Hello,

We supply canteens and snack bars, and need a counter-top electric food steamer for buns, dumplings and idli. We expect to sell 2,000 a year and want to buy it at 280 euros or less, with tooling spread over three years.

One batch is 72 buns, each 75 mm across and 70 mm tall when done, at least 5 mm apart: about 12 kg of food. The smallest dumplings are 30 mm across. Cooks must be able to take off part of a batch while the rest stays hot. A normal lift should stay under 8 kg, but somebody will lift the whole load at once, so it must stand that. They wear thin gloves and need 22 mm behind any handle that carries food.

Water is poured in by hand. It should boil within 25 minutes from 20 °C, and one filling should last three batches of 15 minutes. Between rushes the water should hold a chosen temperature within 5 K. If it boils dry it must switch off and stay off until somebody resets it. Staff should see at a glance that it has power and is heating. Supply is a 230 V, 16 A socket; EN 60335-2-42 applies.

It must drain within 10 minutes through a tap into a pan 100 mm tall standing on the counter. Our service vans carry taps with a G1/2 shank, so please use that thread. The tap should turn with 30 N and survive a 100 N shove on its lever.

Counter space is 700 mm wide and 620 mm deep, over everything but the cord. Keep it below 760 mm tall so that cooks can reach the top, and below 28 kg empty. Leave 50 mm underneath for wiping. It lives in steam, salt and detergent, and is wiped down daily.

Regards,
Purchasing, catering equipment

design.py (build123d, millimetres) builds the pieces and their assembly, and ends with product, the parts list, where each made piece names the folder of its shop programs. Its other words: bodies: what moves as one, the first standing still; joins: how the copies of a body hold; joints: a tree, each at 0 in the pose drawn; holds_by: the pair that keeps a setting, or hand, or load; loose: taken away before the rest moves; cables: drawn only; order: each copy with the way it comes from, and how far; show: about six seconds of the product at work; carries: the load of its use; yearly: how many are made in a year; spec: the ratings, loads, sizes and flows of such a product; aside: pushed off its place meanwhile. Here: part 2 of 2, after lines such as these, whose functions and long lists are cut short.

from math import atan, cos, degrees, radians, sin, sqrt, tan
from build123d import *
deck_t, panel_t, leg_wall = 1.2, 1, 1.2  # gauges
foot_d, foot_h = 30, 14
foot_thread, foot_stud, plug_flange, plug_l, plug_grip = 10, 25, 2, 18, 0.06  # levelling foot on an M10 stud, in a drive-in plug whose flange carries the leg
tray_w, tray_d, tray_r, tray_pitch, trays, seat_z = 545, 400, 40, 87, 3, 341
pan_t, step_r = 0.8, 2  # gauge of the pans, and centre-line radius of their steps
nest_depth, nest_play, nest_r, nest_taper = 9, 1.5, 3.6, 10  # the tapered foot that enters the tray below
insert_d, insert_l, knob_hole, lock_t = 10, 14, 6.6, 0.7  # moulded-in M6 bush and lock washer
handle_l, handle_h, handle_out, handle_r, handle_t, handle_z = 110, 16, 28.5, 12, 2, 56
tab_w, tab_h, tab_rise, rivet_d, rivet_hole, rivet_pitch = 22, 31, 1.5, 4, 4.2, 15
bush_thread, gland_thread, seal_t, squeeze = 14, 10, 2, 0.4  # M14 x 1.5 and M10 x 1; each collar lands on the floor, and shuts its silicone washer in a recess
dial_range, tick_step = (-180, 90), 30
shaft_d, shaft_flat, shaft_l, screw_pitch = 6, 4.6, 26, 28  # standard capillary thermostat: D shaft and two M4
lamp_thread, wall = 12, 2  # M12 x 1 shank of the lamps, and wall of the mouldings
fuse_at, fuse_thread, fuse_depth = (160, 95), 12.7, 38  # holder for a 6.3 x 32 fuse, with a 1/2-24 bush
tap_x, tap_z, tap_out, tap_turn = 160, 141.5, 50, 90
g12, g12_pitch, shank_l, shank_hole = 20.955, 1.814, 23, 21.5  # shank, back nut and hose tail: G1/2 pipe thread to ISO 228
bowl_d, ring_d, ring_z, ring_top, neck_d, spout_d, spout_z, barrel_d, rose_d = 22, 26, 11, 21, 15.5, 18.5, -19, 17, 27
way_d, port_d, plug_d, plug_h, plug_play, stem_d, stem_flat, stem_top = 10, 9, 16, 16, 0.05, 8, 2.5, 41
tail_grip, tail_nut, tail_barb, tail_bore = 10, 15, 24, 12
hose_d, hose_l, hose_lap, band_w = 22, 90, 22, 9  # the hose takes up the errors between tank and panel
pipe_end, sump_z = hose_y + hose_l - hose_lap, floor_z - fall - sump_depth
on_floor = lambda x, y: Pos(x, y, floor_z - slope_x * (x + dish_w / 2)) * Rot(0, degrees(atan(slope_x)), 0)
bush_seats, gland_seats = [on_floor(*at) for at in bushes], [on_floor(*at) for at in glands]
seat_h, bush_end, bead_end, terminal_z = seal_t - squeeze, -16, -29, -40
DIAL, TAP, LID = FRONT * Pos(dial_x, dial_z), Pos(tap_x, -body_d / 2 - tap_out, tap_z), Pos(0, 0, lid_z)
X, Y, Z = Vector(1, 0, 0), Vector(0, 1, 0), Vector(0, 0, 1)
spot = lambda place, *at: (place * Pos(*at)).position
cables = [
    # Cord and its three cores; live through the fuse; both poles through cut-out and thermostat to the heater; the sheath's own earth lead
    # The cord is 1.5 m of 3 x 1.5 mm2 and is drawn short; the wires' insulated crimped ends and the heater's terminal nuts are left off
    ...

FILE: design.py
def made(name, material="stainless steel 304", finish="brushed stainless steel", **more):
    return {name: {"folder": name.lower().replace(" ", "_"), "material": material, "finish": finish, **more}}


def bought(name, what, material="stainless steel 304", finish="stainless steel", **more):
    return {name: {"bought": what, "material": material, "finish": finish, **more}}

def thread(male, d, pitch, start, end):
    return {"male": male, "d": d, "pitch": pitch, "from": list(start), "to": list(end)}


def each(name, first, last=None):
    """Copies 1 to first, or first to last."""
    return [f"{name}-{i}" for i in (range(first, last + 1) if last else range(1, first + 1))]


def put(copies, way, travel):
    return {"put": [copies] if isinstance(copies, str) else copies, "from": list(way), "travel": travel}


def tray_steps(i):
    steps = [{"put": [f"Tray-{i + 1}"]}]
    for k, way in ((2 * i, X), (2 * i + 1, -X)):  # each grip is moulded round its handle, not pushed onto it; the rivets go in with one head, and the other is upset
        steps += [{"group": f"handle {k + 1}", "steps": [{"put": [f"Handle-{k + 1}"]}, put(f"Grip-{k + 1}", way, 40)]},
                  put(f"@handle {k + 1}", way, 12), put(each("Rivet", 4 * k + 1, 4 * k + 4), way, 15)]
    return [{"group": f"tray {i + 1}", "steps": steps}, put(f"@tray {i + 1}", Z, nest_depth + 2)]


POLISHED, BLACK, SILICONE = "polished stainless steel", "black plastic", "#d9d4c8 rubber"
CLINCHING = "stainless steel 420"  # hardened, so that it clinches into 304 sheet
THERMOSTAT, LAMP = "capillary thermostat 30-110 C with two-pole off position, 250 V 16 A", "neon pilot lamp 230 V with resistor, M12"
DRAIN_TAP = f"quarter-turn urn drain tap G1/2 with PTFE seats, 120 C, bore {port_d}"
fittings = {"front": [put("Tap plate-1", Y, 30)], "back": [put(["Earth stud-1", *each("Block stud", 2)], Y, 20)]}
hose, normal = ["Drain hose-1", *each("Hose clamp", 2)], on_floor(0, 0).z_axis.direction
lamp_threads = [thread(True, lamp_thread, 1, (0, 0, 0), (0, 0, -12))]
stack = ["frame", *[f"tray {i + 1}" for i in range(trays)], "lid"]

product = {
    "name": "Electric three-tray food steamer",
    "yearly": 2000,
    "pieces": {
        **made("Deck"), **made("Side panel"), **made("Front panel"), **made("Back panel"), **made("Bottom cover"), **made("Leg"),
        **made("Tank", finish=POLISHED), **made("Collar", finish=POLISHED), **made("Heater support"), **made("Bulb clip", flexible=True), **made("Strainer"), **made("Drain pipe"), **made("Tap plate"),
        **made("Tray", finish=POLISHED), **made("Handle", finish=POLISHED), **made("Lid", finish=POLISHED),
        **made("Lid knob", "bakelite", BLACK), **made("Bezel", "PA6", BLACK), **made("Control knob", "PA6-GF30", BLACK),
        **bought("Foot", "levelling foot d30, rubber on a stainless stud M10 x 25", finish="black rubber", grams=35, threads=[thread(True, foot_thread, 1.5, (0, 0, foot_h), (0, 0, foot_h + foot_stud))]),
        **bought("Leg plug", "drive-in threaded plug M10 for square tube 30 x 30 x 1.2", finish="brushed stainless steel", grams=40, threads=[thread(False, foot_thread, 1.5, (0, 0, 0), (0, 0, plug_l))]),
        **bought("Tap body", DRAIN_TAP, "brass CW617N", "chrome", threads=[thread(True, g12, g12_pitch, (0, tap_out + shank_l, 0), (0, tap_out, 0))]),
        **bought("Tap plug", DRAIN_TAP), **bought("Tap lever", DRAIN_TAP, "bakelite", BLACK),
        **bought("Tap washer", "serrated lock washer 21 x 33, DIN 6798"),
        **bought("Tap nut", "back nut G1/2", "brass CW617N", "brass", threads=[thread(False, g12, g12_pitch, (0, 0, 0), (0, 0, 6))]),
        **bought("Tap gasket", "EPDM flat gasket 12 x 18.5 x 2 for G1/2", "rubber EPDM", "black rubber"),
        **bought("Hose tail", "hose tail G1/2 female x 16", threads=[thread(False, g12, g12_pitch, (0, 0, 0), (0, 0, tail_grip + seat_h))]),
        **bought("Drain hose", "braided silicone hose 16 x 22, 90 long", "silicone", SILICONE), **bought("Hose clamp", "worm-drive hose clamp 16-27, DIN 3017"),
        **bought("Heater", "tubular immersion heater 230 V 3000 W, 8 mm sheath, M14 bushes", grams=450,
                 threads=[thread(True, bush_thread, 1.5, spot(at, 0, 0, seat_h), spot(at, 0, 0, bush_end)) for at in bush_seats]),
        **bought("Heater seal", "silicone sealing washer 14 x 20 x 2", "silicone", SILICONE), **bought("Terminal boot", "silicone boot for an 8 mm heater end", "silicone", SILICONE),
        **bought("Heater earth tag", "crimp ring terminal M14", "copper", "tin"),
        **bought("Heater washer", "serrated lock washer M14, DIN 6798"), **bought("Heater nut", "ISO4035 M14x1.5"),
        **bought("P-clip", "stainless P-clip 6 x 12"), **bought("Clip screw", "ISO7045 M4x10"), **bought("Clip nut", "ISO4032 M4"),
        **bought("Capillary gland", "capillary stuffing gland M10 x 1", threads=[thread(True, gland_thread, 1, (0, 0, seat_h), (0, 0, -11))]),
        **bought("Gland seal", "silicone sealing washer 10 x 15 x 2", "silicone", SILICONE),
        **bought("Gland nut", "ISO4035 M10x1"),
        # Each bulb and its capillary come as one with the thermostat or the cut-out, whose threads are in steel brackets on the plastic case
        **bought("Sensing bulb", "capillary sensing bulb 6 x 80", grams=12),
        **bought("Thermostat", THERMOSTAT, "bakelite", BLACK, grams=70, threads=[thread(False, 4, 0.7, (s * screw_pitch / 2, 0, -panel_t), (s * screw_pitch / 2, 0, -9)) for s in (-1, 1)]),
        **bought("Thermostat shaft", THERMOSTAT), **bought("Knob spring", "barbed knob spring clip for a 6 mm D shaft", "spring steel", "blackened steel", flexible=True),
        **bought("Cut-out", "two-pole capillary thermal cut-out 135 C with manual reset, 250 V 16 A", "bakelite", BLACK, grams=60, threads=[thread(True, 10, 1, (0, 0, -panel_t), (0, 0, 11))]),
        **bought("Cut-out nut", "ISO4035 M10x1"), **bought("Reset cap", "screw cap M10 x 1 for a reset button", "PA6", BLACK, threads=[thread(False, 10, 1, (0, 0, 0), (0, 0, 8))]),
        **bought("Shaft gasket", "silicone spindle gasket for a 6 mm thermostat shaft", "silicone", SILICONE),
        **bought("Fuse holder", "sealed panel fuse holder IP65, 250 V 30 A, with a 16 A ceramic fuse 6.3 x 32", "bakelite", BLACK, grams=12, threads=[thread(True, fuse_thread, 1.06, (0, 0, 0), (0, 0, -10))]),
        **bought("Fuse nut", "panel nut 1/2-24", threads=[thread(False, fuse_thread, 1.06, (0, 0, 0), (0, 0, 3))]),
        **bought("Red lamp", "red " + LAMP, "PC", "#c0100c plastic", grams=6, threads=lamp_threads),
        **bought("Green lamp", "green " + LAMP, "PC", "#0c8a1e plastic", grams=6, threads=lamp_threads),
        **bought("Lamp nut", "ISO4035 M12x1"),
        **bought("Terminal block", "porcelain terminal block, 2 poles, 250 V 20 A", "porcelain", "white ceramic", grams=40),
        **bought("Block stud", "STUD M4x10", CLINCHING), **bought("Block nut", "ISO4032 M4"),
        **bought("Earth stud", "STUD M5x16"), **bought("Earth tag", "crimp ring terminal M5", "copper", "tin"),
        **bought("Earth washer", "toothed lock washer M5, DIN 6797"), **bought("Earth nut", "ISO4032 M5"),
        **bought("Cord gland", "GLAND M16", "PA6", BLACK),
        **bought("Cord gland nut", "gland lock nut M16 x 1.5", "PA6", BLACK, threads=[thread(False, 16, 1.5, (0, 0, 0), (0, 0, 5))]),
        **bought("Mains plug", "earthed mains plug 250 V 16 A", "PVC", BLACK, grams=60),
        **bought("Clinch nut", "CLINCH M4", CLINCHING), **bought("Cover screw", "ISO7045 M4x6"), **bought("Bezel screw", "ISO7045 M4x8"),
        **bought("Grip", "silicone grip moulded round the primed handle", "silicone", "black rubber", flexible=True),
        **bought("Rivet", f"RIVET {rivet_d}x{handle_t + pan_t:g}"), **bought("Knob washer", "serrated lock washer M6, DIN 6798"), **bought("Knob screw", "ISO7045 M6x12"),
        **bought("Knob insert", "blind moulding insert M6 x 14", "brass C360", "brass", threads=[thread(False, 6, 1, (0, 0, 0), (0, 0, insert_l - 2))]),
    },
    "bodies": {
        "frame": ["Deck-1"],
        "knob": ["Control knob-1", "Knob spring-1", "Thermostat shaft-1"],
        "tap": ["Tap plug-1", "Tap lever-1"],
        **{f"tray {i + 1}": [f"Tray-{i + 1}", *each("Handle", 2 * i + 1, 2 * i + 2), *each("Grip", 2 * i + 1, 2 * i + 2), *each("Rivet", 8 * i + 1, 8 * i + 8)] for i in range(trays)},
        "lid": ["Lid-1", "Lid knob-1", "Knob insert-1", "Knob washer-1", "Knob screw-1"],
    },
    "joins": [
        # TIG welds: the tank is butt welded all round from above and ground flush, the collar all round on both sides; support and tap plate are spot welded
        *[[copy, "Deck-1", "weld"] for copy in ("Tank-1", "Collar-1", *each("Leg", 4))],
        *[[sheet, f"Leg-{n}", "weld"] for sheet, posts in (("Side panel-1", (1, 3)), ("Side panel-2", (2, 4)), ("Front panel-1", (1, 2)), ("Back panel-1", (3, 4))) for n in posts],
        ["Drain pipe-1", "Tank-1", "weld"], ["Heater support-1", "Tank-1", "weld"], ["Tap plate-1", "Front panel-1", "weld"], ["Strainer-1", "Tank-1", "rests"],
        *[[f"Leg plug-{n}", f"Leg-{n}", "press"] for n in range(1, 5)],
        # Nuts and studs are clinched: the sheet flows into a groove under their teeth
        *[[f"Clinch nut-{n + 1}", ("Front panel-1", "Back panel-1", "Side panel-1", "Side panel-2")[n // 2], "press"] for n in range(8)],
        *[[copy, "Back panel-1", "press"] for copy in each("Block stud", 2)],
        ["Earth stud-1", "Back panel-1", "weld"],  # TIG welded round its outer end and ground flush
        ["Bulb clip-1", "Sensing bulb-2", "clamp"], ["Bulb clip-1", "Heater-1", "clamp"], ["P-clip-1", "Sensing bulb-1", "clamp"],
        *[[copy, "Heater-1", "press"] for copy in each("Terminal boot", 2)],
        *[[copy, "Drain hose-1", "clamp"] for copy in each("Hose clamp", 2)], ["Drain hose-1", "Hose tail-1", "press"],
        ["Knob spring-1", "Control knob-1", "press"], ["Knob spring-1", "Thermostat shaft-1", "clamp"], ["Knob insert-1", "Lid knob-1", "overmould"],
        *[[f"Handle-{n}", f"Grip-{n}", "overmould"] for n in range(1, 2 * trays + 1)],
    ],
    "joints": [
        {"name": "dial", "type": "hinge", "on": "frame", "moves": "knob", "at": list(DIAL.position), "axis": [0, 1, 0], "range": list(dial_range), "holds_by": ["Thermostat-1", "Thermostat shaft-1"]},
        {"name": "drain", "type": "hinge", "on": "frame", "moves": "tap", "at": list(TAP.position), "axis": [0, 0, 1], "range": [0, tap_turn], "holds_by": ["Tap body-1", "Tap plug-1"]},
        *[{"name": f"lift {upper}", "type": "slide", "on": lower, "moves": upper, "at": [0, 0, seat_z + i * tray_pitch], "axis": [0, 0, 1], "range": [0, 100], "loose": True}
          for i, (lower, upper) in enumerate(zip(stack, stack[1:]))],
    ],
    "cables": cables,
    "order": [
        {"put": ["Deck-1"]},
        {"group": "tank", "steps": [{"put": ["Tank-1"]}, put("Heater support-1", Z, 150), put("Drain pipe-1", -Z, 30)]},
        put("@tank", Z, 200), put("Collar-1", Z, 20),
        put(each("Leg", 4), -Z, 30),
        *[step for name, sheet, n, way in (("left", "Side panel-1", 5, -X), ("right", "Side panel-2", 7, X), ("front", "Front panel-1", 1, -Y), ("back", "Back panel-1", 3, Y)) for step in (
            {"group": name, "steps": [{"put": [sheet]}, put(each("Clinch nut", n, n + 1), Z, 10), *fittings.get(name, [])]},
            {"put": ["@" + name], "path": [list(-Z * 23), list(way * 40 - Z * 23)]})],
        put(each("Leg plug", 4), -Z, 30), put(each("Foot", 4), -Z, 30),
        put(each("Gland seal", 2), Z, 160), put(each("Capillary gland", 2), normal, 170), put(each("Gland nut", 2), -normal, 45),
        # The bulbs come up through the open glands on their capillaries, and the glands are packed after
        {"group": "control bulb", "steps": [{"put": ["Sensing bulb-1"]}, put("P-clip-1", X, 50)]}, put("@control bulb", Z, 130),
        put("Clip screw-1", Z, 130), {"put": ["Clip nut-1"], "path": [[0, 0, -8], [55, 0, 0], [0, 0, 130]]},
        put(each("Heater seal", 2), Z, 160), put("Heater-1", normal, 60), put("Heater earth tag-1", -normal, 45),
        put(each("Heater washer", 2), -normal, 45), put(each("Heater nut", 2), -normal, 45), put(each("Terminal boot", 2), -normal, 45),
        put("Sensing bulb-2", Z, 130), put("Bulb clip-1", Z, 130), put(each("Clip screw", 2, 3), Z, 130), {"put": each("Clip nut", 2, 3), "path": [[0, 0, -8], [55, 0, 0], [0, 0, 130]]},
        put("Strainer-1", Z, 150),
        # The hose is pushed far up the pipe while the tap is fitted, and then drawn forward over the tail
        {"group": "hose", "steps": [{"put": hose[:1]}, put(hose[1], -Y, 20), put(hose[2], Y, 20)]}, {"put": ["@hose"], "path": [[0, -hose_lap - 1, 0], [0, 0, -30], [0, 40, 0], [0, 0, -60]]},
        put(["Tap body-1", "Tap plug-1", "Tap lever-1"], -Y, 30),
        {"group": "tail", "steps": [{"put": ["Hose tail-1"]}, put("Tap gasket-1", -Y, 20)]},
        *[{"put": [copy], "path": [[0, out, 0], [0, 0, -60]], "aside": {other: [0, 45, 0] for other in hose}} for copy, out in (("Tap washer-1", 22), ("Tap nut-1", 22), ("@tail", 12))],
        {"put": ["Thermostat-1", "Thermostat shaft-1"], "path": [[0, 52, 0], [0, 52, -120]]},
        put("Shaft gasket-1", -Y, 30), put("Bezel-1", -Y, 30), put(each("Bezel screw", 2), -Y, 30),
        {"group": "knob", "steps": [{"put": ["Control knob-1"]}, put("Knob spring-1", Y, 25)]}, put("@knob", -Y, 25),

        put(["Red lamp-1", "Green lamp-1"], -Y, 45), {"put": each("Lamp nut", 2), "path": [[0, 40, 0], [0, 40, -120]]},
        {"put": ["Cut-out-1"], "path": [[0, -25, 0], [0, -25, -100]]}, put("Cut-out nut-1", Y, 20), put("Reset cap-1", Y, 20),
        *[{"put": copies, "path": [[0, -30, 0], [0, -30, -90]]} for copies in (["Terminal block-1"], each("Block nut", 2), *[[f"Earth {part}-{n}"] for n in (1, 2) for part in ("tag", "washer", "nut")])],
        put("Fuse holder-1", Y, 50), {"put": ["Fuse nut-1"], "path": [[0, -50, 0], [0, -50, -60]]},
        # The plug is moulded on its cord, which is threaded in through the gland; the wiring follows, earth first
        put("Cord gland-1", Y, 20), {"put": ["Cord gland nut-1"], "path": [[0, -30, 0], [0, -30, -60]]}, put("Mains plug-1", Y, 20),
        put("Bottom cover-1", -Z, 66), put(each("Cover screw", 8), -Z, 20),
        *[step for i in range(trays) for step in tray_steps(i)],
        # The knob is moulded round its insert, not pushed onto it
        {"group": "lid", "steps": [{"put": ["Lid-1"]},
                                   {"group": "lid knob", "steps": [{"put": ["Knob insert-1"]}, put("Lid knob-1", Z, 20)]}, put("@lid knob", Z, 20), put("Knob washer-1", -Z, 70), put("Knob screw-1", -Z, 70)]},
        put("@lid", Z, nest_depth + 2),
    ],
    "show": [
        {"move": {"dial": dial_range[1]}, "seconds": 0.8}, {"light": True, "seconds": 1},
        {"move": {"lift lid": 100}, "seconds": 0.8}, {"move": {"lift tray 3": 70}, "seconds": 0.8}, {"move": {"lift tray 3": 0, "lift lid": 0}, "seconds": 0.8},
        {"move": {"dial": dial_range[0]}, "seconds": 0.8}, {"light": False, "seconds": 0.2}, {"move": {"drain": tap_turn}, "seconds": 0.8},
    ],
    "carries": [{"on": each("Tray", trays), "newtons": 150}, {"on": ["Tank-1"], "newtons": 100}],
    "spec": {
        "volts": 230, "watts": 3000, "hot": {"Heater-1": 120},
        "mates": [["Tap body-1", "G1/2"]],
        # The whole loaded stack is lifted by the lowest tray's handles; the tap's lever is pushed hard against its stop
        "loads": [{"on": "Handle-1", "newtons": 125, "way": [0, 0, 1]}, {"joint": "drain", "newtons": 100}],
        "flows": [{"of": "water", "bar": 0.02, "in": [tap_x, 0, sump_z - 12], "out": list(spot(TAP, 0, 0, spout_z + 8)), "open": {"drain": tap_turn}, "shut": {"drain": 0}, "bore": port_d}],
    },
}
